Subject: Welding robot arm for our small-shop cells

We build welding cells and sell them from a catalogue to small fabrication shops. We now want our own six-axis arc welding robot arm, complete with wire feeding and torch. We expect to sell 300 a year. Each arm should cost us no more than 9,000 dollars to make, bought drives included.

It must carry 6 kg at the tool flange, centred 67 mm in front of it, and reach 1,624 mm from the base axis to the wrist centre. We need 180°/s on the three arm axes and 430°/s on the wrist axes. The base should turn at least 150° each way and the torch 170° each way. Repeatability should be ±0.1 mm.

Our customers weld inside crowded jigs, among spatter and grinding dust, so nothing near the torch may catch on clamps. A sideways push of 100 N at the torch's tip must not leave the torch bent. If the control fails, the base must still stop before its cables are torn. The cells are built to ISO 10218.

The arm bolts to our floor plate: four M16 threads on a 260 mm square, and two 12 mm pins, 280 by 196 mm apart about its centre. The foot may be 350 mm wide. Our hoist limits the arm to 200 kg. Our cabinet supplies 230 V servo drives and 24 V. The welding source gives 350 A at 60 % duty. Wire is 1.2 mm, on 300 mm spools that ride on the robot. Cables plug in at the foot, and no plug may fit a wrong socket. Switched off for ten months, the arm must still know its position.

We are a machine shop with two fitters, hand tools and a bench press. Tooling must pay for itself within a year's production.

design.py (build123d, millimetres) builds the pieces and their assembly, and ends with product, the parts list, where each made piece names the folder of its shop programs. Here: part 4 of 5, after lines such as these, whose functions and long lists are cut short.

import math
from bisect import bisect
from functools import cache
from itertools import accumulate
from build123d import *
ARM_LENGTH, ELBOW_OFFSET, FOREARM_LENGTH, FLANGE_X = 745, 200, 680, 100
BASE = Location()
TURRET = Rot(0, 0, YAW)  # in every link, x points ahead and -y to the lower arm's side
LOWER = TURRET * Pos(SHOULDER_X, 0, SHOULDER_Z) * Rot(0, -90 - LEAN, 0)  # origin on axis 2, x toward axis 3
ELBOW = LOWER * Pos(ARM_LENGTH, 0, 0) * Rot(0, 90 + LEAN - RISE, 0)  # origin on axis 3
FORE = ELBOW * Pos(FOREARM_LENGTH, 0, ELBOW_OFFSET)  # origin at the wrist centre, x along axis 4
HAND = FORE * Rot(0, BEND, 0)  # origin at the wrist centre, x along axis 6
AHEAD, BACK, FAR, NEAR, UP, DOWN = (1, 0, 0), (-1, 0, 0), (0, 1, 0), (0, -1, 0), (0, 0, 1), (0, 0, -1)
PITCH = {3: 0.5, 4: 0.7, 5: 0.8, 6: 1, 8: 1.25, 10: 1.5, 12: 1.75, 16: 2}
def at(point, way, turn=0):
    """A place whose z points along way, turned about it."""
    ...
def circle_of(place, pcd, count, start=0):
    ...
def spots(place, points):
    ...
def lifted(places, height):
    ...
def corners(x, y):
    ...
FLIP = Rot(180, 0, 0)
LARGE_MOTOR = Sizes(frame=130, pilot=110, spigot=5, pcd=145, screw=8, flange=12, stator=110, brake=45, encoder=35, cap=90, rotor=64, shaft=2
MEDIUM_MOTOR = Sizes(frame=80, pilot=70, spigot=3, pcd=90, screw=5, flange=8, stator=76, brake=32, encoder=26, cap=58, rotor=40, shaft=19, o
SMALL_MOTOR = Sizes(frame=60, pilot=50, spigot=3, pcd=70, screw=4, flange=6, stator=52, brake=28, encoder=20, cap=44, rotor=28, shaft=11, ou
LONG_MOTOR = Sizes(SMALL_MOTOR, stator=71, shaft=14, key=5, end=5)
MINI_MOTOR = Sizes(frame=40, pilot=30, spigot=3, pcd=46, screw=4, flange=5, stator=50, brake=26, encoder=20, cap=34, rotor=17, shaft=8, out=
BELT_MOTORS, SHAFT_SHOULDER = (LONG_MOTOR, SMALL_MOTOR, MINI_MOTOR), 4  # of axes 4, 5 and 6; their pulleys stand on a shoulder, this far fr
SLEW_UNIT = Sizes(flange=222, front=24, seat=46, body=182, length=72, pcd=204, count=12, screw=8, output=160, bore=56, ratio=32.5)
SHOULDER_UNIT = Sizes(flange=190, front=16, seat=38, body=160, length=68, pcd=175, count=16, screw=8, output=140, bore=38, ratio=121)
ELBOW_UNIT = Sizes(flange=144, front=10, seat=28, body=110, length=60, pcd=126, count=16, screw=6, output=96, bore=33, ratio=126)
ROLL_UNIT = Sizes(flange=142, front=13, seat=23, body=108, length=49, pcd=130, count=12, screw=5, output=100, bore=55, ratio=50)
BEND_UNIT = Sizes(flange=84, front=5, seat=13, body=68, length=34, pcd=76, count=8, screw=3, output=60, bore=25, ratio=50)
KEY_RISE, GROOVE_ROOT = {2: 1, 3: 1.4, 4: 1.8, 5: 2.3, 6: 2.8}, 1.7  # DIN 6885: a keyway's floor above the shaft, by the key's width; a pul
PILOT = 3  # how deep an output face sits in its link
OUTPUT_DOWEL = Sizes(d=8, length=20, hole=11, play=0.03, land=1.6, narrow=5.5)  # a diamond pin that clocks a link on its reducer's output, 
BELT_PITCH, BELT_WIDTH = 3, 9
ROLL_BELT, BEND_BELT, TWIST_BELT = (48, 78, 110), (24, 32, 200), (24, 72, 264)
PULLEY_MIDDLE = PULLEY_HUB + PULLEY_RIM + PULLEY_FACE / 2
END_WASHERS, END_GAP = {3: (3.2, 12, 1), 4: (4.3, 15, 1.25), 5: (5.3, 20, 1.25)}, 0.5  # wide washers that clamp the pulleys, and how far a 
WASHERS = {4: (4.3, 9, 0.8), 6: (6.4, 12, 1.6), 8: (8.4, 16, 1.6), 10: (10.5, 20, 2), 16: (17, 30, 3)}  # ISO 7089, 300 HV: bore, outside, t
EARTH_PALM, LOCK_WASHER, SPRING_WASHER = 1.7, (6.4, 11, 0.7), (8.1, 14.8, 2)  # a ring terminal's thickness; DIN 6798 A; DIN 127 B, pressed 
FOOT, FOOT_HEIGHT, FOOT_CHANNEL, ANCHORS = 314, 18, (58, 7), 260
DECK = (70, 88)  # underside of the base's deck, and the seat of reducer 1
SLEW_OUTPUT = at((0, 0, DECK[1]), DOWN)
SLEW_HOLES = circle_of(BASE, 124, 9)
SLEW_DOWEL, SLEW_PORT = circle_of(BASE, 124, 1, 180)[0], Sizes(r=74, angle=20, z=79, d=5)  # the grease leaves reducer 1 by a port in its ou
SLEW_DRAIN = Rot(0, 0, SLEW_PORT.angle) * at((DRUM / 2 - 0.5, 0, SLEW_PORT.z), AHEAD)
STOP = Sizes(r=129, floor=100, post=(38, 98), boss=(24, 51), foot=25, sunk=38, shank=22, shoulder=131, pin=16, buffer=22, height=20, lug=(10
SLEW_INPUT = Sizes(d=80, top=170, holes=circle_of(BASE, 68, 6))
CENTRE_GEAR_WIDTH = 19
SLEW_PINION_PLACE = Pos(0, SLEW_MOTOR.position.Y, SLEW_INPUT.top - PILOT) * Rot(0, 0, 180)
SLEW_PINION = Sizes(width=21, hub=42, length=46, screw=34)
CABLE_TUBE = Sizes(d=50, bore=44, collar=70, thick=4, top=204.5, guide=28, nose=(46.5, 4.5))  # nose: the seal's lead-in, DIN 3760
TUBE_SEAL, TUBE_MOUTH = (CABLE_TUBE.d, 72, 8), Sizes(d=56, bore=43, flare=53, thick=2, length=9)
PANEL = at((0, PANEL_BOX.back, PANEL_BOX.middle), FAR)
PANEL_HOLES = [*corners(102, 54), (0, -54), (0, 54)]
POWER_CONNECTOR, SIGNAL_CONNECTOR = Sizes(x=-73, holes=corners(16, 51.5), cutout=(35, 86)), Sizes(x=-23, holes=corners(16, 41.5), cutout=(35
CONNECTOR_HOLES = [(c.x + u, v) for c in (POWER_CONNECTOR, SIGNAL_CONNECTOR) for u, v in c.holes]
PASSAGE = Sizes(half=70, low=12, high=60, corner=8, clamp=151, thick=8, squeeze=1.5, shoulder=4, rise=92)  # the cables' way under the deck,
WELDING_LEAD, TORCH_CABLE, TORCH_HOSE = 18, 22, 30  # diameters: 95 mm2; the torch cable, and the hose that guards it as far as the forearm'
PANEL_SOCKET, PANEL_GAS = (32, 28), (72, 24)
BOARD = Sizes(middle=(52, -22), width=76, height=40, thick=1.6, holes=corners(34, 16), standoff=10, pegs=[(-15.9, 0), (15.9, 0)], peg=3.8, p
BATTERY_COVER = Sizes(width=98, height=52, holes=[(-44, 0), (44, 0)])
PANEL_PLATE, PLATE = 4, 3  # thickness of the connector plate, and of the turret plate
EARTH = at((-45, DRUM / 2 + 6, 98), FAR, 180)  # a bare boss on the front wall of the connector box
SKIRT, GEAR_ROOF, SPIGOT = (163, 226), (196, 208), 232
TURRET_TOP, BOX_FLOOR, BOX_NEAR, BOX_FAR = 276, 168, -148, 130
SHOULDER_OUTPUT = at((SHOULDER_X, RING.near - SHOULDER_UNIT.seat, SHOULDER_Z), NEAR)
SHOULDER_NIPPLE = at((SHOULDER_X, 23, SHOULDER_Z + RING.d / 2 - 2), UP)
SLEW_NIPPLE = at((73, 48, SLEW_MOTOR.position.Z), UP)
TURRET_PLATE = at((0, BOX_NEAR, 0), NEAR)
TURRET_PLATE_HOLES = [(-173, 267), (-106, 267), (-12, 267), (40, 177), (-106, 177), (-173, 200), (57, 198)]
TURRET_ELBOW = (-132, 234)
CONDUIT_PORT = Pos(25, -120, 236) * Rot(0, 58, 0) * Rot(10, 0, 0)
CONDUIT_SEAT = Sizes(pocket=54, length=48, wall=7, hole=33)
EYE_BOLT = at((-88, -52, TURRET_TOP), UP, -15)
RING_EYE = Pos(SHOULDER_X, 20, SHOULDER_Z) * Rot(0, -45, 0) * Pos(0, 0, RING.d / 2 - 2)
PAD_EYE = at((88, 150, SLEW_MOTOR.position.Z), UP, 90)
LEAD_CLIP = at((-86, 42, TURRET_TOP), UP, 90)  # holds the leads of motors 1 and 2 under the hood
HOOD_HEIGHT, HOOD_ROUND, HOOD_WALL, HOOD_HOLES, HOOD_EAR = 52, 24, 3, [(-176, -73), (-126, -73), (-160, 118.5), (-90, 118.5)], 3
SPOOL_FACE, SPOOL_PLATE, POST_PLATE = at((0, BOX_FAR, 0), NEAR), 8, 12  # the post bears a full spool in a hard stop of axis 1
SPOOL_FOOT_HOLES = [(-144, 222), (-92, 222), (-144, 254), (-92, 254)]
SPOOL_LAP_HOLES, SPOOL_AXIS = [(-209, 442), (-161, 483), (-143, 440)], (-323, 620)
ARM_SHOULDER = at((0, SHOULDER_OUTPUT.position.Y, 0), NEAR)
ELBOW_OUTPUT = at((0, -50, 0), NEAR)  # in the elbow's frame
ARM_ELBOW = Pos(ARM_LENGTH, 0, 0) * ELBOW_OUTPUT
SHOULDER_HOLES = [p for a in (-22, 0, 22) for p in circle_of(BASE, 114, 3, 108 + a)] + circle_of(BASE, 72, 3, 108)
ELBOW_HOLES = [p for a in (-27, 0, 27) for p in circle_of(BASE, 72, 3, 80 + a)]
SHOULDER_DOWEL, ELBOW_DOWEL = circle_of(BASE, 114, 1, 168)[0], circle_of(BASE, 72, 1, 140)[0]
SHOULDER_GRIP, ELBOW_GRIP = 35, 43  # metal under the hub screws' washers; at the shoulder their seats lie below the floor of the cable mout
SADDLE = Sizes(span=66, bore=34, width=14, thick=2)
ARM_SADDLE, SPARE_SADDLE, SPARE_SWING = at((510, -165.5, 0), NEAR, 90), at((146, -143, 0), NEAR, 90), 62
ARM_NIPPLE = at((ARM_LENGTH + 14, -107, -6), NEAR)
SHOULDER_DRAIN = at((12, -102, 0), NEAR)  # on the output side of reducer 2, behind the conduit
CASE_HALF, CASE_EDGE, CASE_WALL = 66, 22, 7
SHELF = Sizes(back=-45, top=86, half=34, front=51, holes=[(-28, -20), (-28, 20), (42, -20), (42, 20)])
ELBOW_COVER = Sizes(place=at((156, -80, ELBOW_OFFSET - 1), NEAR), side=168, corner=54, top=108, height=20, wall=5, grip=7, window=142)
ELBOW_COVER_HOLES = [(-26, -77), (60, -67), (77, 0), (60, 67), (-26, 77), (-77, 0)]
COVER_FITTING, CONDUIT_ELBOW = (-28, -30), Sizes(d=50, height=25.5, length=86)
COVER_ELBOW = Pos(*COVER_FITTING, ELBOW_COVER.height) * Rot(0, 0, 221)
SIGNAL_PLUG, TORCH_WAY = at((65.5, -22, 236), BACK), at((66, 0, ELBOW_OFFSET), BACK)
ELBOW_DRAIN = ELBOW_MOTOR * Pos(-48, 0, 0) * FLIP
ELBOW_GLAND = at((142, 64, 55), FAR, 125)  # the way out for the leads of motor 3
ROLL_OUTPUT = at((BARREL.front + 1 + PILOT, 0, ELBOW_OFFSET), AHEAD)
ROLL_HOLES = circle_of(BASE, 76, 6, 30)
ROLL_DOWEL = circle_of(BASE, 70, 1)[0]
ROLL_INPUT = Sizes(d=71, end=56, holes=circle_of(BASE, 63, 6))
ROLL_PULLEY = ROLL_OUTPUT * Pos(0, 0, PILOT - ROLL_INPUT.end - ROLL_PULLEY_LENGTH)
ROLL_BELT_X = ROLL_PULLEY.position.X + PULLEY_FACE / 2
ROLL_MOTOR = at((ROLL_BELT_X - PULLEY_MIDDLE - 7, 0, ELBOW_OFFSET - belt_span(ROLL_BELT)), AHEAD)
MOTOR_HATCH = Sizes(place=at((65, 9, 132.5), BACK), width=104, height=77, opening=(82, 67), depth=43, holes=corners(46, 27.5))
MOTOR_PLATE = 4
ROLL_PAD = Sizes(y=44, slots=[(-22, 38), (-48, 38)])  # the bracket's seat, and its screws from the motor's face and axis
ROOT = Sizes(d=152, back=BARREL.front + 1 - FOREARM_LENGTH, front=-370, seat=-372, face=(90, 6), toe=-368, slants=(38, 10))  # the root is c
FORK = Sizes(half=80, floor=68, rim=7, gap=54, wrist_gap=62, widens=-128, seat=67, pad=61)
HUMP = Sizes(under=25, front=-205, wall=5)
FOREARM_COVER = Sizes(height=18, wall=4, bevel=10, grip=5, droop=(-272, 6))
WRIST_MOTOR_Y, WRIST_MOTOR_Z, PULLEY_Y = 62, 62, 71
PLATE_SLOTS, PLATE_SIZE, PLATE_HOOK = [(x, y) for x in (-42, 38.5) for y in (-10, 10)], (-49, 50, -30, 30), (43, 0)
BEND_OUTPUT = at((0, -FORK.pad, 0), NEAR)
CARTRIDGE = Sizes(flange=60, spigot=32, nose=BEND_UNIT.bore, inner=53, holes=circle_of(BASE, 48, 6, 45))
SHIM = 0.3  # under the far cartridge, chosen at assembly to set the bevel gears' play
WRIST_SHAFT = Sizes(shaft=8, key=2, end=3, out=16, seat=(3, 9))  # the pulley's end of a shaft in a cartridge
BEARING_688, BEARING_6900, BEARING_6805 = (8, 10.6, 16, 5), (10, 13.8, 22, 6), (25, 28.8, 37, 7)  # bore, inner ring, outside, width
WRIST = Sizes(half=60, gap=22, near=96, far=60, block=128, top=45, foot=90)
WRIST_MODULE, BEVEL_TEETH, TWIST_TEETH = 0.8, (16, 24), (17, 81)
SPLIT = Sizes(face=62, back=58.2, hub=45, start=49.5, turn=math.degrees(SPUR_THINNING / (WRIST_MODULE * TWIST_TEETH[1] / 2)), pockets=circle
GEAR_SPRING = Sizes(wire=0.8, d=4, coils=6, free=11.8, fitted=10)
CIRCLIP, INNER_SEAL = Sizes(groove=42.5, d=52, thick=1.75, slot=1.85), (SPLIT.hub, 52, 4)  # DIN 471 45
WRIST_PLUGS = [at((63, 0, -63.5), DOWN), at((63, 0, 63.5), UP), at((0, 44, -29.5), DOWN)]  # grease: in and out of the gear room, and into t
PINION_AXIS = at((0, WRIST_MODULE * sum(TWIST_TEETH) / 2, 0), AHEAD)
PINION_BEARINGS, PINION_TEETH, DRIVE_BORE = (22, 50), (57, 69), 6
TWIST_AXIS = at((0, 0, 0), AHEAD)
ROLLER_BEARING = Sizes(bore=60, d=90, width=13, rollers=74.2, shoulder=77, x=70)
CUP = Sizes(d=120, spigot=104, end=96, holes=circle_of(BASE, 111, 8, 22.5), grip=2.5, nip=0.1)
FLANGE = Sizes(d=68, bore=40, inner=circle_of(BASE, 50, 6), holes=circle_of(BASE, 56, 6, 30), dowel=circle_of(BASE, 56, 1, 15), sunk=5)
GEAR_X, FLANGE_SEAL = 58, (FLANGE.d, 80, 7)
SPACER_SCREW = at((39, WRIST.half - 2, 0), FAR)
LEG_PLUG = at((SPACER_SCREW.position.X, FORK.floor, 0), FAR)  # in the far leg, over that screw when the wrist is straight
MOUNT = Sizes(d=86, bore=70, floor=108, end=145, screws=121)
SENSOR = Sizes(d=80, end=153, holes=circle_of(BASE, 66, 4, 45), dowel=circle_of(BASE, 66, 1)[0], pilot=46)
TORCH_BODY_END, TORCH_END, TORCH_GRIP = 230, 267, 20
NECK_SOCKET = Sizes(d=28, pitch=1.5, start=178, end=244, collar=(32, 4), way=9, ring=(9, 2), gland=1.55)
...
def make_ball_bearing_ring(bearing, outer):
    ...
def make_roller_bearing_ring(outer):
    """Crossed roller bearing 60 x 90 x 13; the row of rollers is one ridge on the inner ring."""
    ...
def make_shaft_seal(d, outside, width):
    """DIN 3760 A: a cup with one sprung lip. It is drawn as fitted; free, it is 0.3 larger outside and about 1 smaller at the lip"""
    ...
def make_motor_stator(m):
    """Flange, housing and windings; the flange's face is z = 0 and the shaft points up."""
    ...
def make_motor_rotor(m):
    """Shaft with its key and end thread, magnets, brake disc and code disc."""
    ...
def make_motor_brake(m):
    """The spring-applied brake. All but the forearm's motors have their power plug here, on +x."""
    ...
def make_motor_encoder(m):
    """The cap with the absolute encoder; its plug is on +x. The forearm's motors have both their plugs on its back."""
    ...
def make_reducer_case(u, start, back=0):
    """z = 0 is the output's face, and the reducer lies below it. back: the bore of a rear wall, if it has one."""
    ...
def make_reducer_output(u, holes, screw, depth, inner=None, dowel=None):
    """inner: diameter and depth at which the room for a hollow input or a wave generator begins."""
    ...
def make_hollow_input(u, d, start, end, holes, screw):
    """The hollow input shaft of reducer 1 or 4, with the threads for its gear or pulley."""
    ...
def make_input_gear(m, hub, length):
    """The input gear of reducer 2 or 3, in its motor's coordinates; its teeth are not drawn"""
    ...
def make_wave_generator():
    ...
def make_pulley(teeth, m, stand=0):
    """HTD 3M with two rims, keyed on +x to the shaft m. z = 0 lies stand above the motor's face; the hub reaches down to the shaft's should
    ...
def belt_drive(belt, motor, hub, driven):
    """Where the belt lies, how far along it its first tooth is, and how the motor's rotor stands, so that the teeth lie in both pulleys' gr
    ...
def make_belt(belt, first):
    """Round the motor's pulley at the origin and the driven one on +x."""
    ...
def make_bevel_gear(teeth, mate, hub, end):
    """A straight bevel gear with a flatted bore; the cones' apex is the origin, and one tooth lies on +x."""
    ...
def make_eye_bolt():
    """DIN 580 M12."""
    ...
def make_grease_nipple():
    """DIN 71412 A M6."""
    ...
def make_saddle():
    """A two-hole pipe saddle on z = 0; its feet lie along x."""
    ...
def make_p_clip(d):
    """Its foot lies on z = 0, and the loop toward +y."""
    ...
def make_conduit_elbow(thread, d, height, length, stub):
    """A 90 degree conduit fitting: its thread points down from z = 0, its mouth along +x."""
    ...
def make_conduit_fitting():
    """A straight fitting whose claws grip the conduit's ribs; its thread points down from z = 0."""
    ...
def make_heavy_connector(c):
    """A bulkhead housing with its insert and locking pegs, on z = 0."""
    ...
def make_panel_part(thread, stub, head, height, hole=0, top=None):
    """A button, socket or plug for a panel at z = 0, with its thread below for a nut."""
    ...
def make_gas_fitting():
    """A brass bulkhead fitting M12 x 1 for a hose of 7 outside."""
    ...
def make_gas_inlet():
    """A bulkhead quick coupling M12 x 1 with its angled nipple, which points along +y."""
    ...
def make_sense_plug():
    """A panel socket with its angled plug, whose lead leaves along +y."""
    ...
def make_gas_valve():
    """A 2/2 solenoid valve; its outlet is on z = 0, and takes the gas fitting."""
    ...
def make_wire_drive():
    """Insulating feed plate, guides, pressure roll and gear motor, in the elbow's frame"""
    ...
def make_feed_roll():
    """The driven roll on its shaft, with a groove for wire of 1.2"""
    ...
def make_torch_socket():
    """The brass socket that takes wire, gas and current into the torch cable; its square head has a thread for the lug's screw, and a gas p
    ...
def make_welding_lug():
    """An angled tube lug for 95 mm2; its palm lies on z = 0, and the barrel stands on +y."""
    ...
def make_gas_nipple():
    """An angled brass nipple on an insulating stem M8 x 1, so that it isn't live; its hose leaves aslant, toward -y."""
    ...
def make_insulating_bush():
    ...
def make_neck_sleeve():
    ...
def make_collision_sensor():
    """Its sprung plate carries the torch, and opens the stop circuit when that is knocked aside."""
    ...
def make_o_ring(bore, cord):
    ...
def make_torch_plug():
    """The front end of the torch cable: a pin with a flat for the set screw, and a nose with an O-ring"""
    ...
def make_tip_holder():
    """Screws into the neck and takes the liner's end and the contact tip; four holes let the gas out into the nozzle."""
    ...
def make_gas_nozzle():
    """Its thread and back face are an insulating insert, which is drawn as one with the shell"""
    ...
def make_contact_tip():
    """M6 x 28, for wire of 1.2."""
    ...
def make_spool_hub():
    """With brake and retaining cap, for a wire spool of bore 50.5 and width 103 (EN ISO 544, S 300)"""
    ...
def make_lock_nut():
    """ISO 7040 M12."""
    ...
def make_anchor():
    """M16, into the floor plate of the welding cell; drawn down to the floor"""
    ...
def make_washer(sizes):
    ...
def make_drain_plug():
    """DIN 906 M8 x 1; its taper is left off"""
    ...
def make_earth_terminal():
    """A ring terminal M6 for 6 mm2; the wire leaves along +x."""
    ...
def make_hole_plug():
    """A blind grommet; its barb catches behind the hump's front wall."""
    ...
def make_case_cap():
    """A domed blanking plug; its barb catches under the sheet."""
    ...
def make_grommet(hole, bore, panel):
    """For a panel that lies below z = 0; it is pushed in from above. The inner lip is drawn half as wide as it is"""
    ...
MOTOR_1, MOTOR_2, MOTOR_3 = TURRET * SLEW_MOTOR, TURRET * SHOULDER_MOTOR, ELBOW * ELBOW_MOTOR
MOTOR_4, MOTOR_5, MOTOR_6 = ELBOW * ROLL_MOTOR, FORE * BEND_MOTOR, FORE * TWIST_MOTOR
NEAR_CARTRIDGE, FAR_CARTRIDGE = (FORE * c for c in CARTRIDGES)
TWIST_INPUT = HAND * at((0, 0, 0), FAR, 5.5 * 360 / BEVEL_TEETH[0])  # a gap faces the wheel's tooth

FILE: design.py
ROLL_DRIVE = belt_drive(ROLL_BELT, MOTOR_4, ROLL_BELT_X - PULLEY_MIDDLE - ROLL_MOTOR.position.X, ELBOW * ROLL_PULLEY)
BEND_DRIVE = belt_drive(BEND_BELT, MOTOR_5, PULLEY_Y - WRIST_MOTOR_Y, NEAR_CARTRIDGE)
TWIST_DRIVE = belt_drive(TWIST_BELT, MOTOR_6, PULLEY_Y - WRIST_MOTOR_Y, TWIST_INPUT)
MOTOR_PULLEYS = [d.rotor * Pos(0, 0, d.hub) for d in (ROLL_DRIVE, BEND_DRIVE, TWIST_DRIVE)]
WRIST_PULLEYS = lifted([NEAR_CARTRIDGE, TWIST_INPUT], PULLEY_Y)
# the washers on the pulleys of motors 4, 5 and 6, and on the two at the wrist
PULLEY_ENDS = [d.rotor * Pos(0, 0, m.out + END_GAP) for d, m in zip((ROLL_DRIVE, BEND_DRIVE, TWIST_DRIVE), BELT_MOTORS)] + lifted(WRIST_PULLEYS, WRIST_SHAFT.out + END_GAP)
SHOULDER_GEAR, ELBOW_GEAR = (35, 76), (30, 60)  # input gears: diameter of the seal's track, and length from the motor's face
AXIS_6, PINION = HAND * TWIST_AXIS, HAND * PINION_AXIS
ROLL_BRACKET = ELBOW * at((ROLL_MOTOR.position.X + MOTOR_PLATE, 0, ROLL_MOTOR.position.Z), BACK)
COVER_PLACE = PANEL * Pos(*BOARD.middle, PANEL_PLATE)
BOARD_PLACE = COVER_PLACE * Pos(0, 0, -BOARD.standoff) * FLIP
SPARE_FOOT = circle_of(SPARE_SADDLE, SADDLE.span, 2)[1]
SPOOL_NEAR, SPOOL_FAR = TURRET * SPOOL_FACE, TURRET * SPOOL_FACE * Pos(0, 0, -POST_PLATE)
SPOOL_HUB = SPOOL_FAR * Pos(*SPOOL_AXIS, -SPOOL_PLATE) * FLIP
PLATE_FACE = TURRET * TURRET_PLATE * Pos(0, 0, PLATE)
FEEDER_WALL = ELBOW * at((0, FEEDER.wall + FEEDER.chassis, 0), NEAR)
FEEDER_FRONT = lambda y, z, x=0: ELBOW * at((FEEDER.front + x, y, z), AHEAD)
FEEDER_BACK = lambda y, z, x=0: ELBOW * at((FEEDER.back - x, y, z), BACK)
UNDER_BRACKET = [ELBOW * at((x, y, SHELF.top), DOWN) for x, y in FEEDER_BOLTS]
PANEL_FACE, ANCHOR_PLACES = PANEL * Pos(0, 0, PANEL_PLATE), spots(Pos(0, 0, FOOT_HEIGHT), corners(ANCHORS / 2, ANCHORS / 2))
DRAINS = [SLEW_DRAIN, LOWER * SHOULDER_DRAIN, ELBOW * ELBOW_DRAIN, *[HAND * p for p in WRIST_PLUGS]]
OUTPUT_DOWELS = lifted([SLEW_OUTPUT * SLEW_DOWEL, LOWER * ARM_SHOULDER * SHOULDER_DOWEL, LOWER * ARM_ELBOW * ELBOW_DOWEL, ELBOW * ROLL_OUTPUT * ROLL_DOWEL], -OUTPUT_DOWEL.length / 2)
LUG_SEAT = ELBOW * SOCKET_BOLT * Pos(0, 0, LUG.palm)
GEAR_SPRINGS = [AXIS_6 * p * at((0, -GEAR_SPRING.fitted / 2, SPLIT.face), FAR) for p in SPLIT.pockets]


def motor_screws(place, m):
    return circle_of(place * Pos(0, 0, -m.flange) * FLIP, m.pcd, 4, 45)


def case_screws(place, u, start):
    return circle_of(place * Pos(0, 0, -u.front), u.pcd, u.count, start)


def on(place, holes, height):
    return lifted([place * p for p in holes], height)


def end_screw(k, size):
    return lifted(PULLEY_ENDS[k:k + 1], END_WASHERS[size][2])


SHOULDER_SEATS, ELBOW_SEATS = on(LOWER * ARM_SHOULDER, SHOULDER_HOLES, SHOULDER_GRIP), on(LOWER * ARM_ELBOW, ELBOW_HOLES, ELBOW_GRIP)
ROOT_SEATS, FEEDER_SEATS = on(FORE * TWIST_AXIS, ROLL_HOLES, ROOT.seat), lifted(UNDER_BRACKET, BUSH.thick)
CONNECTOR_SEATS, BATTERY_SEATS = spots(PANEL_FACE * Pos(0, 0, 4), CONNECTOR_HOLES), spots(COVER_PLACE * Pos(0, 0, PANEL_PLATE), BATTERY_COVER.holes)


# what each set of screws holds: its size, the body that it moves with, and the places of its heads; all go in with thread locker, but those of the earth and the lug, which have a toothed lock washer and a spring washer
SCREWS = {
    "slew output": ("ISO4762 M10x35", "base", on(SLEW_OUTPUT, SLEW_HOLES, DECK[1] - DECK[0])),
    "connector plate": ("ISO4762 M5x12", "base", spots(PANEL_FACE, PANEL_HOLES)),
    "earth": ("ISO4762 M6x12", "base", [EARTH * Pos(0, 0, EARTH_PALM + LOCK_WASHER[2])]),
    "connectors": ("ISO4762 M4x8", "base", lifted(CONNECTOR_SEATS, WASHERS[4][2])),
    "battery cover": ("ISO7380 M4x8", "base", lifted(BATTERY_SEATS, WASHERS[4][2])),
    "board standoffs": ("ISO7380 M3x8", "base", spots(COVER_PLACE * Pos(0, 0, PANEL_PLATE), BOARD.holes)),
    "board": ("ISO7380 M3x6", "base", spots(BOARD_PLACE * Pos(0, 0, BOARD.thick), BOARD.holes)),
    "slew case": ("ISO4762 M8x40", "turret", case_screws(TURRET * SLEW_OUTPUT, SLEW_UNIT, 15)),
    "centre gear": ("ISO4762 M5x25", "slew input", on(TURRET, SLEW_INPUT.holes, SLEW_INPUT.top - PILOT + CENTRE_GEAR_WIDTH)),
    "slew pinion": ("ISO4026 M6x6", "slew rotor", [TURRET * SLEW_PINION_PLACE * at((LARGE_MOTOR.shaft / 2 + KEY_RISE[LARGE_MOTOR.key] - 0.1 + 6, 0, SLEW_PINION.screw), AHEAD)]),
    "motor 1": ("ISO4762 M8x25", "turret", motor_screws(MOTOR_1, LARGE_MOTOR)),
    "motor 2": ("ISO4762 M8x20", "turret", motor_screws(MOTOR_2, LARGE_MOTOR)),
    "shoulder gear": ("ISO4762 M6x40", "shoulder rotor", [MOTOR_2 * Pos(0, 0, SHOULDER_GEAR[1])]),
    "shoulder case": ("ISO4762 M8x40", "turret", case_screws(TURRET * SHOULDER_OUTPUT, SHOULDER_UNIT, 11.25)),
    "turret plate": ("ISO7380 M5x10", "turret", spots(PLATE_FACE, TURRET_PLATE_HOLES[:-1])),
    "hose clip": ("ISO7380 M5x12", "turret", [PLATE_FACE * Pos(*TURRET_PLATE_HOLES[-1], 2)]),
    "lead clip": ("ISO7380 M5x12", "turret", [TURRET * LEAD_CLIP * Pos(0, 0, 2)]),
    "hood": ("ISO7380 M5x12", "turret", spots(TURRET * Pos(0, 0, TURRET_TOP + HOOD_EAR), HOOD_HOLES)),
    "spool post": ("ISO4762 M8x25", "turret", [p * FLIP for p in spots(SPOOL_FAR, SPOOL_FOOT_HOLES)]),
    "spool arm": ("ISO7380 M8x20", "turret", spots(SPOOL_NEAR, SPOOL_LAP_HOLES)),
    "spool hub": ("ISO4762 M12x40", "turret", [SPOOL_FAR * Pos(*SPOOL_AXIS)]),
    "shoulder hub": ("ISO4762 M10x55", "lower arm", lifted(SHOULDER_SEATS, WASHERS[10][2])),
    "elbow hub": ("ISO4762 M8x60", "lower arm", lifted(ELBOW_SEATS, WASHERS[8][2])),
    "saddles": ("ISO7380 M5x12", "lower arm", on(LOWER, [*circle_of(ARM_SADDLE, SADDLE.span, 2), SPARE_FOOT], 3 + SADDLE.thick)),
    "elbow case": ("ISO4762 M6x30", "elbow", case_screws(ELBOW * ELBOW_OUTPUT, ELBOW_UNIT, 11.25)),
    "motor 3": ("ISO4762 M5x16", "elbow", motor_screws(MOTOR_3, MEDIUM_MOTOR)),
    "elbow gear": ("ISO4762 M5x35", "elbow rotor", [MOTOR_3 * Pos(0, 0, ELBOW_GEAR[1])]),
    "motor 4": ("ISO4762 M4x10", "elbow", motor_screws(MOTOR_4, LONG_MOTOR)),
    "roll bracket": ("ISO4762 M6x12", "elbow", spots(ELBOW * at((ROLL_MOTOR.position.X, ROLL_PAD.y - MOTOR_PLATE, ROLL_MOTOR.position.Z), NEAR), ROLL_PAD.slots)),
    "motor 4 pulley": ("ISO7380 M5x12", "roll rotor", end_screw(0, 5)),
    "roll pulley": ("ISO4762 M3x20", "roll input", [ELBOW * ROLL_PULLEY * p * FLIP for p in ROLL_INPUT.holes]),
    "roll case": ("ISO4762 M5x20", "elbow", case_screws(ELBOW * ROLL_OUTPUT, ROLL_UNIT, 15)),
    "motor hatch": ("ISO7380 M4x12", "elbow", spots(ELBOW * MOTOR_HATCH.place * Pos(0, 0, PLATE), MOTOR_HATCH.holes)),
    "elbow cover": ("ISO7380 M5x16", "elbow", spots(ELBOW * ELBOW_COVER.place * Pos(0, 0, ELBOW_COVER.grip), ELBOW_COVER_HOLES)),
    "feeder bracket": ("ISO4762 M6x16", "elbow", spots(ELBOW * Pos(0, 0, SHELF.top + BRACKET), SHELF.holes)),
    "feeder": ("ISO4762 M6x25", "elbow", lifted(FEEDER_SEATS, WASHERS[6][2])),
    "welding lug": ("ISO4762 M8x16", "elbow", [LUG_SEAT * Pos(0, 0, WASHERS[8][2] + SPRING_WASHER[2])]),
    "welding clip": ("ISO7380 M5x10", "elbow", [ELBOW * WELDING_CLIP * Pos(0, 0, 2)]),
    "wire drive": ("ISO4762 M5x16", "elbow", [p * FLIP for p in spots(FEEDER_WALL * Pos(0, 0, -9), WIRE_DRIVE_HOLES)]),
    "feeder lid": ("ISO4762 M4x8", "elbow", [p * FLIP for p in spots(FEEDER_WALL * Pos(0, 0, -LID_WALL), LID_SCREWS)]),
    "feeder side": ("ISO7380 M4x8", "elbow", spots(ELBOW * at((0, FEEDER.near - FEEDER.skin, 0), NEAR), FEEDER_POSTS)),
    "forearm root": ("ISO4762 M6x35", "forearm", lifted(ROOT_SEATS, WASHERS[6][2])),
    "motor 5": ("ISO4762 M4x10", "forearm", motor_screws(MOTOR_5, SMALL_MOTOR)),
    "motor 6": ("ISO4762 M4x10", "forearm", motor_screws(MOTOR_6, MINI_MOTOR)),
    "near motor plate": ("ISO4762 M4x10", "forearm", spots(MOTOR_5 * Pos(0, 0, MOTOR_PLATE), PLATE_SLOTS)),
    "far motor plate": ("ISO4762 M4x10", "forearm", spots(MOTOR_6 * Pos(0, 0, MOTOR_PLATE), PLATE_SLOTS)),
    "motor 5 pulley": ("ISO7380 M4x12", "bend rotor", end_screw(1, 4)),
    "motor 6 pulley": ("ISO7380 M3x8", "twist rotor", end_screw(2, 3)),
    "bend pulley": ("ISO4762 M3x60", "bend input", end_screw(3, 3)),
    "twist pulley": ("ISO7380 M3x8", "twist input", end_screw(4, 3)),
    "near cartridge": ("ISO4762 M4x16", "forearm", on(NEAR_CARTRIDGE, CARTRIDGE.holes, PULLEY_Y)),
    "far cartridge": ("ISO4762 M4x10", "forearm", on(FAR_CARTRIDGE, CARTRIDGE.holes, PULLEY_Y + WASHERS[4][2])),
    "near cover": ("ISO7380 M4x12", "forearm", on(FORE, cover_lugs(-1), FOREARM_COVER.grip)),
    "leg plug": ("ISO4026 M6x6", "forearm", [FORE * LEG_PLUG]),
    "far cover": ("ISO7380 M4x12", "forearm", on(FORE, cover_lugs(1), FOREARM_COVER.grip)),
    "bend case": ("ISO4762 M3x16", "wrist", case_screws(HAND * BEND_OUTPUT, BEND_UNIT, 22.5)),
    "bearing spacer": ("ISO4026 M4x8", "wrist", [HAND * at((SPACER_SCREW.position.X, PINION_AXIS.position.Y + BEARING_6900[2] / 2 - 0.05 + 8, 0), FAR)]),
    "bearing cup": ("ISO4762 M3x10", "wrist", on(AXIS_6, CUP.holes, WRIST.foot + CUP.grip)),
    "tool flange": ("ISO4762 M4x25", "flange", on(AXIS_6, FLANGE.inner, FLANGE_X - FLANGE.sunk)),
    "torch mount": ("ISO4762 M4x16", "flange", on(AXIS_6, FLANGE.holes, MOUNT.floor)),
    "sensor": ("ISO7380 M3x12", "flange", on(AXIS_6, mount_screw_places(MOUNT.d / 2), 0)),
    "torch body": ("ISO4762 M4x30", "flange", on(AXIS_6, SENSOR.holes, SENSOR.end + TORCH_GRIP)),
    "torch plug": ("ISO4026 M8x10", "flange", [AXIS_6 * PLUG_SCREW * Pos(0, 0, TORCH_PLUG.pin / 2 - TORCH_PLUG.flat + 10)]),
    "liner": ("ISO4026 M4x4", "flange", [HAND * NECK_END * LINER_SCREW]),
}


def screw_piece(size):
    standard, thread = size.split()
    return {"ISO4762": "Cap screw", "ISO7380": "Button screw", "ISO4026": "Set screw"}[standard] + " " + thread


def screws(size):
    """All copies of one size."""
    return [p * make_screw(size) for s, _, places in SCREWS.values() if s == size for p in places]


def screw_names(use):
    size, _, places = SCREWS[use]
    uses = list(SCREWS)
    before = sum(len(SCREWS[u][2]) for u in uses[: uses.index(use)] if SCREWS[u][0] == size)
    return [f"{screw_piece(size)}-{before + k + 1}" for k in range(len(places))]


def copies(piece, places):
    return [p * piece for p in places]


if __name__ == "__main__":
    large = (MOTOR_1, MOTOR_2)
    shaft_bearings = [c * Pos(0, 0, z) for c in (NEAR_CARTRIDGE, FAR_CARTRIDGE) for z in (CARTRIDGE.inner, PULLEY_Y - BEARING_688[3])]
    pinion_bearings = [PINION * Pos(0, 0, x) for x in PINION_BEARINGS]
    assembly = Compound(children=[
        make_base(),  # Base-1
        *copies(make_washer(WASHERS[16]), ANCHOR_PLACES),  # Washer M16
        *copies(make_anchor(), lifted(ANCHOR_PLACES, WASHERS[16][2])),  # Anchor bolt
        EARTH * make_earth_terminal(),  # Earth terminal-1
        EARTH * Pos(0, 0, EARTH_PALM) * make_washer(LOCK_WASHER),  # Lock washer-1
        Pos(0, STOP.r) * make_stop_pin(),  # Stop pin-1
        Pos(0, STOP.r, STOP.shoulder) * make_stop_buffer(),  # Stop buffer-1
        *copies(make_output_dowel(), OUTPUT_DOWELS),  # Output dowel
        Pos(0, 0, DECK[1] - CABLE_TUBE.thick) * make_cable_tube(),  # Cable tube-1
        at((0, PASSAGE.clamp + PASSAGE.thick / 2, 0), NEAR) * make_harness_clamp(),  # Harness clamp-1
        PANEL * make_connector_plate(),  # Connector plate-1
        PANEL_FACE * Pos(POWER_CONNECTOR.x) * make_heavy_connector(POWER_CONNECTOR),  # Power connector-1
        PANEL_FACE * Pos(SIGNAL_CONNECTOR.x) * make_heavy_connector(SIGNAL_CONNECTOR),  # Harness connector-1
        COVER_PLACE * make_battery_cover(),  # Battery cover-1
        PANEL_FACE * Pos(*PANEL_SOCKET) * make_panel_part(24, 10, 34, 22, hole=13),  # Welding socket-1
        *copies(make_nut(24, 30, 6), [PANEL * Pos(*PANEL_SOCKET) * FLIP, FEEDER_BACK(*FEEDER_SOCKET, -FEEDER.skin) * FLIP]),  # Panel nut M24

        *copies(make_gas_fitting(), [PANEL_FACE * Pos(*PANEL_GAS), FEEDER_FRONT(*FEEDER_GAS)]),  # Gas fitting
        *copies(make_nut(12, 15, 4), [PANEL * Pos(*PANEL_GAS) * FLIP, *[FEEDER_FRONT(*p, -FEEDER.skin) * FLIP for p in FEEDER_BUTTONS], FEEDER_BACK(*FEEDER_INLET, -FEEDER.skin) * FLIP]),  # Panel nut M12
        *copies(make_standoff(3, 5.5, BOARD.standoff), spots(BOARD_PLACE * FLIP, BOARD.holes)),  # Board standoff
        BOARD_PLACE * make_battery_board(),  # Battery board-1
        SLEW_OUTPUT * make_reducer_output(SLEW_UNIT, SLEW_HOLES, 10, 22, (SLEW_INPUT.d + 0.1, -36.9), SLEW_DOWEL),  # Slew reducer output-1
        TURRET * SLEW_OUTPUT * make_reducer_case(SLEW_UNIT, 15),  # Slew reducer case-1
        TURRET * SLEW_OUTPUT * make_hollow_input(SLEW_UNIT, SLEW_INPUT.d, -37, DECK[1] - SLEW_INPUT.top, SLEW_INPUT.holes, 5),  # Slew reducer input-1
        TURRET * Pos(0, 0, SLEW_INPUT.top - PILOT) * make_centre_gear(),  # Centre gear-1
        TURRET * SLEW_PINION_PLACE * make_slew_pinion(),  # Slew pinion-1
        TURRET * make_turret(),  # Turret-1
        TURRET * Pos(0, 0, GEAR_ROOF[0] + TUBE_SEAL[2]) * FLIP * make_shaft_seal(*TUBE_SEAL),  # Tube seal-1
        TURRET * Pos(0, 0, GEAR_ROOF[0] + TUBE_SEAL[2]) * make_tube_mouth(),  # Tube mouth-1
        *copies(make_motor_stator(LARGE_MOTOR), large),  # Large motor stator
        *copies(make_motor_rotor(LARGE_MOTOR), large),  # Large motor rotor
        *copies(make_motor_brake(LARGE_MOTOR), large),  # Large motor brake
        *copies(make_motor_encoder(LARGE_MOTOR), large),  # Large motor encoder
        TURRET * TURRET_PLATE * make_turret_plate(),  # Turret plate-1
        PLATE_FACE * Pos(*TURRET_ELBOW) * Rot(0, 0, -35) * make_conduit_elbow(32, 46, 26, 6, 10),  # Hose elbow-1
        TURRET * CONDUIT_PORT * make_conduit_fitting(),  # Conduit fitting-1
        *copies(make_nut(32, 37, 6), [TURRET * p * FLIP for p in (TURRET_PLATE * Pos(*TURRET_ELBOW), CONDUIT_PORT * Pos(0, 0, -CONDUIT_SEAT.wall))]),  # Panel nut M32
        PLATE_FACE * Pos(*TURRET_PLATE_HOLES[-1]) * make_p_clip(32),  # Hose clip-1
        TURRET * LEAD_CLIP * make_p_clip(21),  # Lead clip-1
        TURRET * Pos(0, 0, TURRET_TOP) * make_turret_hood(),  # Turret hood-1
        *copies(make_eye_bolt(), [TURRET * p for p in (EYE_BOLT, PAD_EYE, RING_EYE)]),  # Lifting eye
        *copies(make_grease_nipple(), [TURRET * SHOULDER_NIPPLE, LOWER * ARM_NIPPLE, TURRET * SLEW_NIPPLE]),  # Grease nipple
        *copies(make_drain_plug(), DRAINS),  # Drain plug
        SPOOL_FAR * make_spool_post(),  # Spool post-1
        SPOOL_FAR * Pos(0, 0, -SPOOL_PLATE) * make_spool_arm(),  # Spool arm-1
        SPOOL_HUB * make_spool_hub(),  # Spool hub-1
        SPOOL_HUB * Pos(0, 0, 16) * make_lock_nut(),  # Lock nut M12-1
        TURRET * SHOULDER_OUTPUT * make_reducer_case(SHOULDER_UNIT, 11.25),  # Shoulder reducer case-1
        LOWER * ARM_SHOULDER * make_reducer_output(SHOULDER_UNIT, SHOULDER_HOLES, 10, 22, dowel=SHOULDER_DOWEL),  # Shoulder reducer output-1
        MOTOR_2 * make_input_gear(LARGE_MOTOR, *SHOULDER_GEAR),  # Shoulder reducer input gear-1
        TURRET * SHOULDER_OUTPUT * Pos(0, 0, -SHOULDER_UNIT.length - 9) * make_shaft_seal(SHOULDER_GEAR[0], 52, 7),  # Shoulder seal-1
        LOWER * make_lower_arm(),  # Lower arm-1
        *copies(make_washer(WASHERS[10]), SHOULDER_SEATS),  # Washer M10
        *copies(make_washer(WASHERS[8]), [*ELBOW_SEATS, LUG_SEAT]),  # Washer M8
        *copies(make_saddle(), [LOWER * ARM_SADDLE, LOWER * SPARE_FOOT * Rot(0, 0, SPARE_SWING) * Pos(-SADDLE.span / 2, 0, 0)]),  # Saddle
        LOWER * ARM_ELBOW * make_reducer_output(ELBOW_UNIT, ELBOW_HOLES, 8, 18, dowel=ELBOW_DOWEL),  # Elbow reducer output-1
        ELBOW * ELBOW_OUTPUT * make_reducer_case(ELBOW_UNIT, 11.25),  # Elbow reducer case-1
        MOTOR_3 * make_input_gear(MEDIUM_MOTOR, *ELBOW_GEAR),  # Elbow reducer input gear-1
        ELBOW * ELBOW_OUTPUT * Pos(0, 0, -ELBOW_UNIT.length - 8) * make_shaft_seal(ELBOW_GEAR[0], 47, 7),  # Elbow seal-1
        ELBOW * make_elbow_housing(),  # Elbow housing-1
        MOTOR_3 * make_motor_stator(MEDIUM_MOTOR),  # Medium motor stator-1
        MOTOR_3 * make_motor_rotor(MEDIUM_MOTOR),  # Medium motor rotor-1
        MOTOR_3 * make_motor_brake(MEDIUM_MOTOR),  # Medium motor brake-1
        MOTOR_3 * make_motor_encoder(MEDIUM_MOTOR),  # Medium motor encoder-1
        ELBOW * ELBOW_GLAND * make_conduit_elbow(25, 36, 34, 8, 9),  # Motor lead elbow-1
        ELBOW * ELBOW_COVER.place * make_elbow_cover(),  # Elbow cover-1
        ELBOW * ELBOW_COVER.place * COVER_ELBOW * make_conduit_elbow(32, **CONDUIT_ELBOW, stub=7),  # Conduit elbow-1
        ELBOW * MOTOR_HATCH.place * make_motor_hatch(),  # Motor hatch-1
        ELBOW * SIGNAL_PLUG * make_panel_part(12, 8, 16, 24, top=(12, 18)),  # Signal plug-1
        ELBOW * TORCH_WAY * make_grommet(40, 32, CASE_WALL + 1),  # Grommet 40-1
        MOTOR_4 * make_motor_stator(LONG_MOTOR),  # Long motor stator-1
        ROLL_DRIVE.rotor * make_motor_rotor(LONG_MOTOR),  # Long motor rotor-1
        MOTOR_4 * make_motor_brake(LONG_MOTOR),  # Long motor brake-1
        MOTOR_4 * make_motor_encoder(LONG_MOTOR),  # Long motor encoder-1
        MOTOR_5 * make_motor_stator(SMALL_MOTOR),  # Small motor stator-1
        BEND_DRIVE.rotor * make_motor_rotor(SMALL_MOTOR),  # Small motor rotor-1
        MOTOR_5 * make_motor_brake(SMALL_MOTOR),  # Small motor brake-1
        MOTOR_5 * make_motor_encoder(SMALL_MOTOR),  # Small motor encoder-1
        MOTOR_6 * make_motor_stator(MINI_MOTOR),  # Mini motor stator-1
        TWIST_DRIVE.rotor * make_motor_rotor(MINI_MOTOR),  # Mini motor rotor-1
        MOTOR_6 * make_motor_brake(MINI_MOTOR),  # Mini motor brake-1
        MOTOR_6 * make_motor_encoder(MINI_MOTOR),  # Mini motor encoder-1
        ROLL_BRACKET * make_roll_motor_bracket(),  # Roll motor bracket-1
        MOTOR_PULLEYS[0] * make_pulley(ROLL_BELT[0], LONG_MOTOR, ROLL_DRIVE.hub),  # Pulley 48-1
        PULLEY_ENDS[0] * make_washer(END_WASHERS[5]),  # End washer M5-1
        ROLL_DRIVE.place * make_belt(ROLL_BELT, ROLL_DRIVE.first),  # Roll belt-1
        ELBOW * ROLL_PULLEY * make_roll_pulley(),  # Roll pulley-1
        ELBOW * ROLL_OUTPUT * make_reducer_case(ROLL_UNIT, 15),  # Roll reducer case-1
        ELBOW * ROLL_OUTPUT * make_reducer_output(ROLL_UNIT, ROLL_HOLES, 6, 15, (ROLL_INPUT.d + 0.1, -15.9), ROLL_DOWEL),  # Roll reducer output-1
        ELBOW * ROLL_OUTPUT * make_hollow_input(ROLL_UNIT, ROLL_INPUT.d, -16, -ROLL_INPUT.end, ROLL_INPUT.holes, 3),  # Roll reducer input-1
        ELBOW * ROLL_OUTPUT * make_cable_sleeve(),  # Cable sleeve-1
        ELBOW * Pos(0, 0, SHELF.top) * make_feeder_bracket(),  # Feeder bracket-1
        ELBOW * Pos(0, 0, SHELF.top + BRACKET) * make_feeder_insulator(),  # Feeder insulator-1
        *copies(make_insulating_bush(), UNDER_BRACKET),  # Insulating bush
        *copies(make_washer(WASHERS[6]), FEEDER_SEATS + ROOT_SEATS),  # Washer M6
        ELBOW * Pos(0, 0, FEEDER.floor) * Rot(0, 0, 90) * make_feeder_chassis(),  # Feeder chassis-1
        *copies(make_clinch_nut(6), spots(ELBOW * Pos(0, 0, FEEDER.floor + FEEDER.chassis), FEEDER_BOLTS)),  # Clinch nut M6
        *copies(make_clinch_nut(4), [*[p * FLIP for p in spots(FEEDER_WALL, FEEDER_POSTS)], *spots(FEEDER_WALL * Pos(0, 0, FEEDER.chassis), LID_SCREWS)]),  # Clinch nut M4
        *copies(make_clinch_nut(5), spots(FEEDER_WALL * Pos(0, 0, FEEDER.chassis), WIRE_DRIVE_HOLES)),  # Clinch nut M5
        ELBOW * Plane((FEEDER.front, 0, FEEDER.floor), x_dir=UP, z_dir=BACK).location * make_feeder_case(),  # Feeder case-1
        ELBOW * at((FEEDER.back, 0, 0), AHEAD) * make_feeder_back(),  # Feeder back-1
        ELBOW * at((0, FEEDER.near, 0), NEAR) * make_feeder_side(),  # Feeder side-1
        *copies(make_standoff(4, 7, FEEDER.wall - FEEDER.near, 6), spots(FEEDER_WALL * Pos(0, 0, FEEDER.chassis), FEEDER_POSTS)),  # Feeder standoff
        FEEDER_WALL * Rot(0, 180, 0) * make_feeder_lid(),  # Feeder lid-1
        ELBOW * make_wire_drive(),  # Wire drive-1
        ELBOW * at((FEED_ROLL[0], 0, FEED_ROLL[1]), NEAR) * make_feed_roll(),  # Feed roll-1
        ELBOW * TORCH_SOCKET.place * make_torch_socket(),  # Torch socket-1
        ELBOW * TORCH_SOCKET.place * make_socket_bush(),  # Socket bush-1
        ELBOW * TORCH_SOCKET.place * make_socket_boot(),  # Socket boot-1
        ELBOW * SOCKET_BOLT * make_welding_lug(),  # Welding lug-1
        LUG_SEAT * Pos(0, 0, WASHERS[8][2]) * make_washer(SPRING_WASHER),  # Spring washer-1
        ELBOW * WELDING_CLIP * make_p_clip(WELDING_LEAD),  # Welding clip-1
        ELBOW * SOCKET_GAS * make_gas_nipple(),  # Gas nipple-1
        FEEDER_FRONT(*FEEDER_GAS, -FEEDER.skin) * Rot(0, 0, -90) * make_gas_valve(),  # Gas valve-1
        *copies(make_panel_part(12, 16, 17, 3, top=(10, 2)), [FEEDER_FRONT(*p) for p in FEEDER_BUTTONS]),  # Push button
        FEEDER_BACK(*FEEDER_PLUG) * make_panel_part(20, 14, 26, 30, top=(21, 22)),  # Control plug-1
        FEEDER_BACK(*FEEDER_PLUG, -FEEDER.skin) * FLIP * make_nut(20, 24, 4),  # Panel nut M20-1
        FEEDER_BACK(*FEEDER_INLET) * make_gas_inlet(),  # Gas inlet-1
        FEEDER_BACK(*FEEDER_SOCKET) * make_sense_plug(),  # Sense plug-1
        FEEDER_FRONT(*FEEDER_SIGNAL) * make_grommet(8, 5, FEEDER.skin),  # Grommet 8-1
        ELBOW * Pos(FEEDER_CAP.x, FEEDER_CAP.y, FEEDER.top) * make_case_cap(),  # Case cap-1
        FEEDER_WALL * Pos(*FEEDER_SENSE, FEEDER.chassis) * make_grommet(12, 8, FEEDER.chassis),  # Grommet 12-1
        FORE * make_forearm(),  # Forearm-1
        FORE * at((HUMP.front + 0.3, 0, 42), AHEAD) * make_hole_plug(),  # Hole plug-1
        NEAR_CARTRIDGE * Pos(0, 0, FORK.half) * make_near_forearm_cover(),  # Near forearm cover-1
        FAR_CARTRIDGE * Pos(0, 0, FORK.half) * make_far_forearm_cover(),  # Far forearm cover-1
        MOTOR_5 * make_motor_plate(),  # Motor plate-1
        MOTOR_6 * make_mini_motor_plate(),  # Mini motor plate-1
        MOTOR_PULLEYS[1] * make_pulley(BEND_BELT[0], SMALL_MOTOR, BEND_DRIVE.hub),  # Pulley 24-1
        MOTOR_PULLEYS[2] * make_pulley(TWIST_BELT[0], MINI_MOTOR, TWIST_DRIVE.hub),  # Mini pulley-1
        PULLEY_ENDS[1] * make_washer(END_WASHERS[4]),  # End washer M4-1
        *copies(make_washer(END_WASHERS[3]), PULLEY_ENDS[2:]),  # End washer M3
        *copies(make_key(), WRIST_PULLEYS),  # Key
        WRIST_PULLEYS[0] * make_pulley(BEND_BELT[1], WRIST_SHAFT),  # Pulley 32-1
        WRIST_PULLEYS[1] * make_pulley(TWIST_BELT[1], WRIST_SHAFT),  # Pulley 72-1
        BEND_DRIVE.place * make_belt(BEND_BELT, BEND_DRIVE.first),  # Bend belt-1
        TWIST_DRIVE.place * make_belt(TWIST_BELT, TWIST_DRIVE.first),  # Twist belt-1
        *copies(make_bearing_cartridge(), [NEAR_CARTRIDGE, FAR_CARTRIDGE]),  # Bearing cartridge
        FAR_CARTRIDGE * Pos(0, 0, FORK.seat - SHIM) * make_cartridge_shim(),  # Cartridge shim-1
        *copies(make_washer(WASHERS[4]), on(FAR_CARTRIDGE, CARTRIDGE.holes, PULLEY_Y) + CONNECTOR_SEATS + BATTERY_SEATS),  # Washer M4
        *copies(make_ball_bearing_ring(BEARING_688, True), shaft_bearings),  # Shaft bearing outer ring
        *copies(make_ball_bearing_ring(BEARING_688, False), shaft_bearings),  # Shaft bearing inner ring
        *copies(make_shaft_spacer(), [NEAR_CARTRIDGE, FAR_CARTRIDGE]),  # Shaft spacer
        NEAR_CARTRIDGE * make_bend_shaft(),  # Bend shaft-1
        NEAR_CARTRIDGE * make_generator_nut(),  # Generator nut-1
        TWIST_INPUT * make_twist_shaft(),  # Twist shaft-1
        TWIST_INPUT * Pos(0, 0, PINION_AXIS.position.Y) * make_bevel_gear(*BEVEL_TEETH, 10, CARTRIDGE.inner - COLLAR - PINION_AXIS.position.Y),  # Bevel pinion-1
        FORE * BEND_OUTPUT * make_reducer_output(BEND_UNIT, CARTRIDGE.holes, 4, 8, (49.2, -10)),  # Bend reducer output-1
        HAND * BEND_OUTPUT * make_reducer_case(BEND_UNIT, 22.5, back=10),  # Bend reducer case-1
        FORE * BEND_OUTPUT * make_wave_generator(),  # Bend reducer wave generator-1
        HAND * make_wrist_body(),  # Wrist body-1
        FAR_CARTRIDGE * Pos(0, 0, CARTRIDGE.inner) * make_ball_bearing_ring(BEARING_6805, True),  # Wrist bearing outer ring-1
        FAR_CARTRIDGE * Pos(0, 0, CARTRIDGE.inner) * make_ball_bearing_ring(BEARING_6805, False),  # Wrist bearing inner ring-1
        PINION * make_pinion_shaft(),  # Pinion shaft-1
        PINION * make_bevel_gear(*BEVEL_TEETH[::-1], 13, PINION_BEARINGS[0]),  # Bevel wheel-1
        *copies(make_ball_bearing_ring(BEARING_6900, True), pinion_bearings),  # Pinion bearing outer ring
        *copies(make_ball_bearing_ring(BEARING_6900, False), pinion_bearings),  # Pinion bearing inner ring
        pinion_bearings[0] * Pos(0, 0, BEARING_6900[3]) * make_bearing_spacer(),  # Bearing spacer-1
        AXIS_6 * Rot(0, 0, -SPLIT.turn) * make_flange_gear(),  # Flange gear-1
        AXIS_6 * Rot(0, 0, SPLIT.turn) * make_split_gear(),  # Split gear-1
        *copies(make_gear_spring(), GEAR_SPRINGS),  # Gear spring
        AXIS_6 * Pos(0, 0, SPLIT.back - CIRCLIP.slot) * make_circlip(),  # Circlip-1
        AXIS_6 * Pos(0, 0, GEAR_X - 2 - INNER_SEAL[2]) * make_shaft_seal(*INNER_SEAL),  # Inner seal-1
        AXIS_6 * Pos(0, 0, ROLLER_BEARING.x) * make_roller_bearing_ring(True),  # Flange bearing outer ring-1
        AXIS_6 * Pos(0, 0, ROLLER_BEARING.x) * make_roller_bearing_ring(False),  # Flange bearing inner ring-1
        AXIS_6 * make_bearing_cup(),  # Bearing cup-1
        AXIS_6 * Pos(0, 0, CUP.end) * FLIP * make_shaft_seal(*FLANGE_SEAL),  # Flange seal-1
        AXIS_6 * make_tool_flange(),  # Tool flange-1
        *copies(make_dowel(4, 12), [AXIS_6 * FLANGE.dowel[0] * Pos(0, 0, FLANGE_X - 7), AXIS_6 * SENSOR.dowel * Pos(0, 0, SENSOR.end - 6)]),  # Dowel
        AXIS_6 * make_torch_mount(),  # Torch mount-1
        AXIS_6 * make_flange_sleeve(),  # Flange sleeve-1
        AXIS_6 * make_collision_sensor(),  # Collision sensor-1
        AXIS_6 * make_torch_body(),  # Torch body-1
        AXIS_6 * make_neck_socket(),  # Neck socket-1
        AXIS_6 * Pos(0, 0, NECK_SOCKET.start) * make_torch_plug(),  # Torch plug-1
        AXIS_6 * Pos(0, 0, NECK_SOCKET.start + sum(TORCH_PLUG.groove[1:]) / 2) * make_o_ring(*TORCH_PLUG.ring),  # Plug seal-1
        AXIS_6 * Pos(0, 0, NECK_COLLAR.start - NECK_SOCKET.gland / 2) * make_o_ring(*NECK_SOCKET.ring),  # Neck seal-1
        AXIS_6 * make_torch_neck(),  # Torch neck-1
        AXIS_6 * make_neck_jacket(),  # Neck jacket-1
        AXIS_6 * NECK_COLLAR.index * Pos(0, 0, -6) * make_dowel(NECK_COLLAR.pin, 12),  # Index pin-1
        AXIS_6 * make_neck_collar(),  # Neck collar-1
        AXIS_6 * make_neck_sleeve(),  # Neck sleeve-1

        AXIS_6 * make_neck_nut(),  # Neck nut-1
        AXIS_6 * make_nut_cap(),  # Nut cap-1
        HAND * NECK_END * make_tip_holder(),  # Tip holder-1
        HAND * NECK_END * make_band_bush(),  # Band bush-1
        HAND * NECK_END * make_nozzle_band(),  # Nozzle band-1
        HAND * NECK_END * Pos(0, 0, NOZZLE.holder) * make_contact_tip(),  # Contact tip-1
        HAND * NECK_END * make_gas_nozzle(),  # Gas nozzle-1
        *screws("ISO4026 M4x4"),  # Set screw M4x4
        *screws("ISO4026 M4x8"),  # Set screw M4x8
        *screws("ISO4026 M6x6"),  # Set screw M6x6
        *screws("ISO4026 M8x10"),  # Set screw M8x10
        *screws("ISO4762 M3x10"),  # Cap screw M3x10
        *screws("ISO4762 M3x16"),  # Cap screw M3x16
        *screws("ISO4762 M3x20"),  # Cap screw M3x20
        *screws("ISO4762 M3x60"),  # Cap screw M3x60
        *screws("ISO4762 M4x8"),  # Cap screw M4x8
        *screws("ISO4762 M4x10"),  # Cap screw M4x10
        *screws("ISO4762 M4x16"),  # Cap screw M4x16
        *screws("ISO4762 M4x25"),  # Cap screw M4x25
        *screws("ISO4762 M4x30"),  # Cap screw M4x30
        *screws("ISO4762 M5x12"),  # Cap screw M5x12
        *screws("ISO4762 M5x16"),  # Cap screw M5x16
        *screws("ISO4762 M5x20"),  # Cap screw M5x20
        *screws("ISO4762 M5x25"),  # Cap screw M5x25
        *screws("ISO4762 M5x35"),  # Cap screw M5x35
        *screws("ISO4762 M6x12"),  # Cap screw M6x12
        *screws("ISO4762 M6x16"),  # Cap screw M6x16
        *screws("ISO4762 M6x25"),  # Cap screw M6x25
        *screws("ISO4762 M6x30"),  # Cap screw M6x30
        *screws("ISO4762 M6x35"),  # Cap screw M6x35
        *screws("ISO4762 M6x40"),  # Cap screw M6x40
        *screws("ISO4762 M8x16"),  # Cap screw M8x16
        *screws("ISO4762 M8x20"),  # Cap screw M8x20
        *screws("ISO4762 M8x25"),  # Cap screw M8x25
        *screws("ISO4762 M8x40"),  # Cap screw M8x40
        *screws("ISO4762 M8x60"),  # Cap screw M8x60
        *screws("ISO4762 M10x35"),  # Cap screw M10x35
        *screws("ISO4762 M10x55"),  # Cap screw M10x55
        *screws("ISO4762 M12x40"),  # Cap screw M12x40
        *screws("ISO7380 M3x6"),  # Button screw M3x6
        *screws("ISO7380 M3x8"),  # Button screw M3x8
        *screws("ISO7380 M3x12"),  # Button screw M3x12
        *screws("ISO7380 M4x8"),  # Button screw M4x8
        *screws("ISO7380 M4x12"),  # Button screw M4x12
        *screws("ISO7380 M5x10"),  # Button screw M5x10
        *screws("ISO7380 M5x12"),  # Button screw M5x12
        *screws("ISO7380 M5x16"),  # Button screw M5x16
        *screws("ISO7380 M8x20"),  # Button screw M8x20
    ])

    # ---------------------------------------------------------------- the product
    FRAMES = {"base": BASE, "turret": TURRET, "lower arm": LOWER, "elbow": ELBOW, "forearm": FORE, "wrist": HAND, "flange": HAND}

    def spot(frame, point=(0, 0, 0)):
        return [round(v, 4) for v in (frame * Pos(*point)).position]

    def way(frame, direction=UP):
        return [round(v, 6) for v in ((frame * Pos(*direction)).position - frame.position).normalized()]

    def made(name, material, finish, *threads):
        return {name: {"folder": name.lower().replace(" ", "_"), "material": material, "finish": finish, **({"threads": list(threads)} if threads else {})}}

    def thread(d, z0, z1, place=BASE, male=False, pitch=None):
        return {"male": male, "d": d, "pitch": pitch or PITCH[d], "from": spot(place, (0, 0, z0)), "to": spot(place, (0, 0, z1))}

    def buy(name, what, material, finish, grams, *threads):
        return {name: {"bought": what, "material": material, "finish": finish, "grams": grams, **({"threads": list(threads)} if threads else {})}}

    def servo(name, what, m, grams):
        end = thread(m.end, m.out, m.out - 3 * m.end)
        return {**buy(f"{name} motor stator", what, "aluminium and copper", "dark grey paint", grams[0]), **buy(f"{name} motor rotor", what, "steel", "bright steel", grams[1], end),
                **buy(f"{name} motor brake", what, "steel", "#3c3a36 paint", grams[2]), **buy(f"{name} motor encoder", what, "PA6-GF30", "black plastic", grams[3])}

    def reducer(name, what, grams, holes, screw, depth, third, *threads):
        return {**buy(f"{name} reducer case", what, "alloy steel", "blackened steel", grams[0]), **buy(f"{name} reducer {third}", what, "alloy steel", "bright steel", grams[2], *threads),
                **buy(f"{name} reducer output", what, "bearing steel", "grey steel", grams[1], *[thread(screw, 0, -depth, p) for p in holes])}

    def bearing(name, what):
        return {f"{name} bearing {ring} ring": {"bought": what} for ring in ("outer", "inner")}

    def pulley(teeth, m, grams, name=None):
        return buy(name or f"Pulley {teeth}", f"timing pulley HTD 3M, {teeth} teeth, 9 mm belt, bore {m.shaft} with keyway {m.key}", "aluminium 6061", "aluminium", grams)

    def grommet(hole, bore, panel, grams):
        return {f"Grommet {hole}": {"bought": f"rubber grommet {hole} x {bore}, {panel} mm panel", "material": "rubber EPDM", "finish": "black rubber", "grams": grams, "flexible": True}}

    def belt(name, sizes):
        what = f"timing belt HTD 3M, 9 wide, endless, {sizes[2] * BELT_PITCH} long, {sizes[2]} teeth"
        return {name: {"bought": what, "material": "rubber", "finish": "black rubber", "grams": round(0.06 * sizes[2]), "flexible": True}}

    WHITE, BLUE, BLACK, A356, STEEL = "#f1f1ef paint", "#93b4de paint", "black paint", "aluminium A356", "mild steel S235"
    ROLLER, WIRE_DRIVE = "crossed roller bearing 60 x 90 x 13, split outer ring, 24.3 kN", "two-roll wire drive with gear motor 24 V 60 W, 1.5 to 22 m/min"
    pieces = {
        **made("Base", "cast iron", WHITE), **made("Turret", "ductile iron", WHITE), **made("Lower arm", A356, WHITE), **made("Elbow housing", A356, WHITE),
        **made("Elbow cover", A356, WHITE), **made("Forearm", A356, WHITE), **made("Near forearm cover", A356, BLUE), **made("Far forearm cover", A356, BLUE), **made("Wrist body", A356, WHITE),
        **made("Centre gear", "alloy steel 42CrMo4", "bright steel"), **made("Slew pinion", "alloy steel 42CrMo4", "bright steel"), **made("Flange gear", "alloy steel 42CrMo4", "bright steel"),
        **made("Pinion shaft", "alloy steel 42CrMo4", "bright steel"), **made("Bend shaft", "steel C45", "bright steel"), **made("Twist shaft", "steel C45", "bright steel"),
        **made("Cable tube", "steel C45", "bright steel"), **made("Cable sleeve", "PA12", "white plastic"), **made("Roll pulley", "aluminium 6061-T6", "aluminium"),
        **made("Bearing cartridge", "aluminium 7075-T6", "aluminium"), **made("Bearing spacer", "free-cutting steel 11SMnPb30", "bright steel"), **made("Tool flange", "steel C45", "blackened steel"),
        **made("Bearing cup", "aluminium 6061-T6", WHITE), **made("Torch mount", "aluminium 6061-T6", "black anodised"), **made("Torch body", "phenolic laminate", "black plastic"),
        **made("Torch neck", "copper", "copper"), **made("Neck collar", "brass C360", "brass"), **made("Nut cap", "phenolic laminate", "black plastic"), **made("Flange sleeve", "acetal (POM)", "white plastic"),
        **made("Neck socket", "brass C360", "brass", thread(NECK_SOCKET.d, NECK_SOCKET.end, TORCH_BODY_END, male=True, pitch=NECK_SOCKET.pitch)),
        **made("Neck nut", "brass C360", "brass", thread(NECK_SOCKET.d, NECK_NUT.start, NECK_NUT.thread, pitch=NECK_SOCKET.pitch)),
        **made("Split gear", "alloy steel 42CrMo4", "bright steel"), **made("Gear spring", "spring steel", "bright steel"), **made("Cartridge shim", "stainless steel 304", "stainless steel"),
        **made("Tube mouth", "acetal (POM)", "white plastic"), **made("Socket bush", "phenolic laminate", "black plastic"), **made("Socket boot", "PA12", "black plastic"),
        **made("Battery cover", STEEL, BLACK), **made("Mini motor plate", STEEL, "zinc steel"),
        **made("Connector plate", STEEL, BLACK), **made("Turret plate", STEEL, BLACK), **made("Spool post", STEEL, BLACK), **made("Spool arm", STEEL, BLACK),
        **made("Motor plate", STEEL, "zinc steel"), **made("Roll motor bracket", STEEL, "zinc steel"), **made("Feeder bracket", "structural steel S355", BLACK), **made("Feeder insulator", "acetal (POM)", "black plastic"),
        **made("Feeder chassis", "aluminium 5052-H32", "#dcdee2 paint"), **made("Feeder case", "aluminium 5052-H32", "#dcdee2 paint"), **made("Feeder side", "aluminium 5052-H32", "#dcdee2 paint"),
        **made("Feeder back", "aluminium 5052-H32", "#dcdee2 paint"), **made("Turret hood", "ABS", "black plastic"), **made("Feeder lid", "ABS", "#6f9cc6 plastic"), **made("Battery board", "FR4", "green"),
        **made("Harness clamp", "rubber NBR", "black rubber"), **made("Stop pin", "structural steel S355", "bright steel"), **made("Motor hatch", "aluminium 5052-H32", WHITE),
        **made("Shaft spacer", "free-cutting steel 11SMnPb30", "bright steel"), **made("Generator nut", "steel C45", "bright steel"),
        **made("Neck jacket", "structural steel S355", "bright steel"), **made("Band bush", "PTFE", "black plastic"), **made("Nozzle band", "brass C360", "brass"),
        **servo("Large", "AC servo motor, frame 130, 2 kW 230 V 10 A, 6.4 N m, 4500 rpm, 24 V brake of 15 N m, 17-bit absolute encoder", LARGE_MOTOR, (4900, 2300, 1700, 300)),
        **servo("Medium", "AC servo motor, frame 80, 750 W 230 V 4.4 A, 2.4 N m, 5000 rpm, 24 V brake of 4 N m, 17-bit absolute encoder", MEDIUM_MOTOR, (1550, 750, 680, 120)),
        **servo("Small", "AC servo motor, frame 60, 200 W 230 V 1.6 A, 0.64 N m, 6000 rpm, 24 V brake of 1.5 N m, 17-bit absolute encoder", SMALL_MOTOR, (600, 250, 390, 60)),
        **servo("Long", "AC servo motor, frame 60, 400 W 230 V 2.6 A, 1.27 N m, 6000 rpm, 24 V brake of 1.5 N m, 17-bit absolute encoder", LONG_MOTOR, (800, 350, 390, 60)),
        **servo("Mini", "AC servo motor, frame 40, 100 W 230 V 1 A, 0.32 N m, 6000 rpm, 24 V brake of 0.38 N m, 17-bit absolute encoder", MINI_MOTOR, (280, 110, 170, 35)),
        **reducer("Slew", "hollow cycloidal reducer size 50, 32.5 to 1, 490 N m, with main bearings and seal", (6200, 7500, 900), SLEW_HOLES, 10, 22, "input",
                  *[thread(5, DECK[1] - SLEW_INPUT.top, DECK[1] - SLEW_INPUT.top + 15, p) for p in SLEW_INPUT.holes]),
        **reducer("Shoulder", "two-stage cycloidal reducer size 60, 121 to 1, 600 N m, with main bearings and seal", (3200, 5700, 290), SHOULDER_HOLES, 10, 22, "input gear"),
        **reducer("Elbow", "two-stage cycloidal reducer size 25, 126 to 1, 245 N m, with main bearings and seal", (1600, 2200, 150), ELBOW_HOLES, 8, 18, "input gear"),
        **reducer("Roll", "strain wave reducer, large-bore hollow unit 32, 50 to 1, 76 N m, bore 55, with crossed roller bearing", (1100, 1300, 470), ROLL_HOLES, 6, 15, "input",
                  *[thread(3, -ROLL_INPUT.end, 9 - ROLL_INPUT.end, p) for p in ROLL_INPUT.holes]),
        **reducer("Bend", "strain wave reducer, flat unit 20, 50 to 1, 25 N m, with crossed roller bearing", (340, 260, 110), CARTRIDGE.holes, 4, 8, "wave generator"),
        **pulley(24, SMALL_MOTOR, 14), **pulley(24, MINI_MOTOR, 17, "Mini pulley"), **pulley(32, WRIST_SHAFT, 22), **pulley(48, LONG_MOTOR, 52), **pulley(72, WRIST_SHAFT, 115),
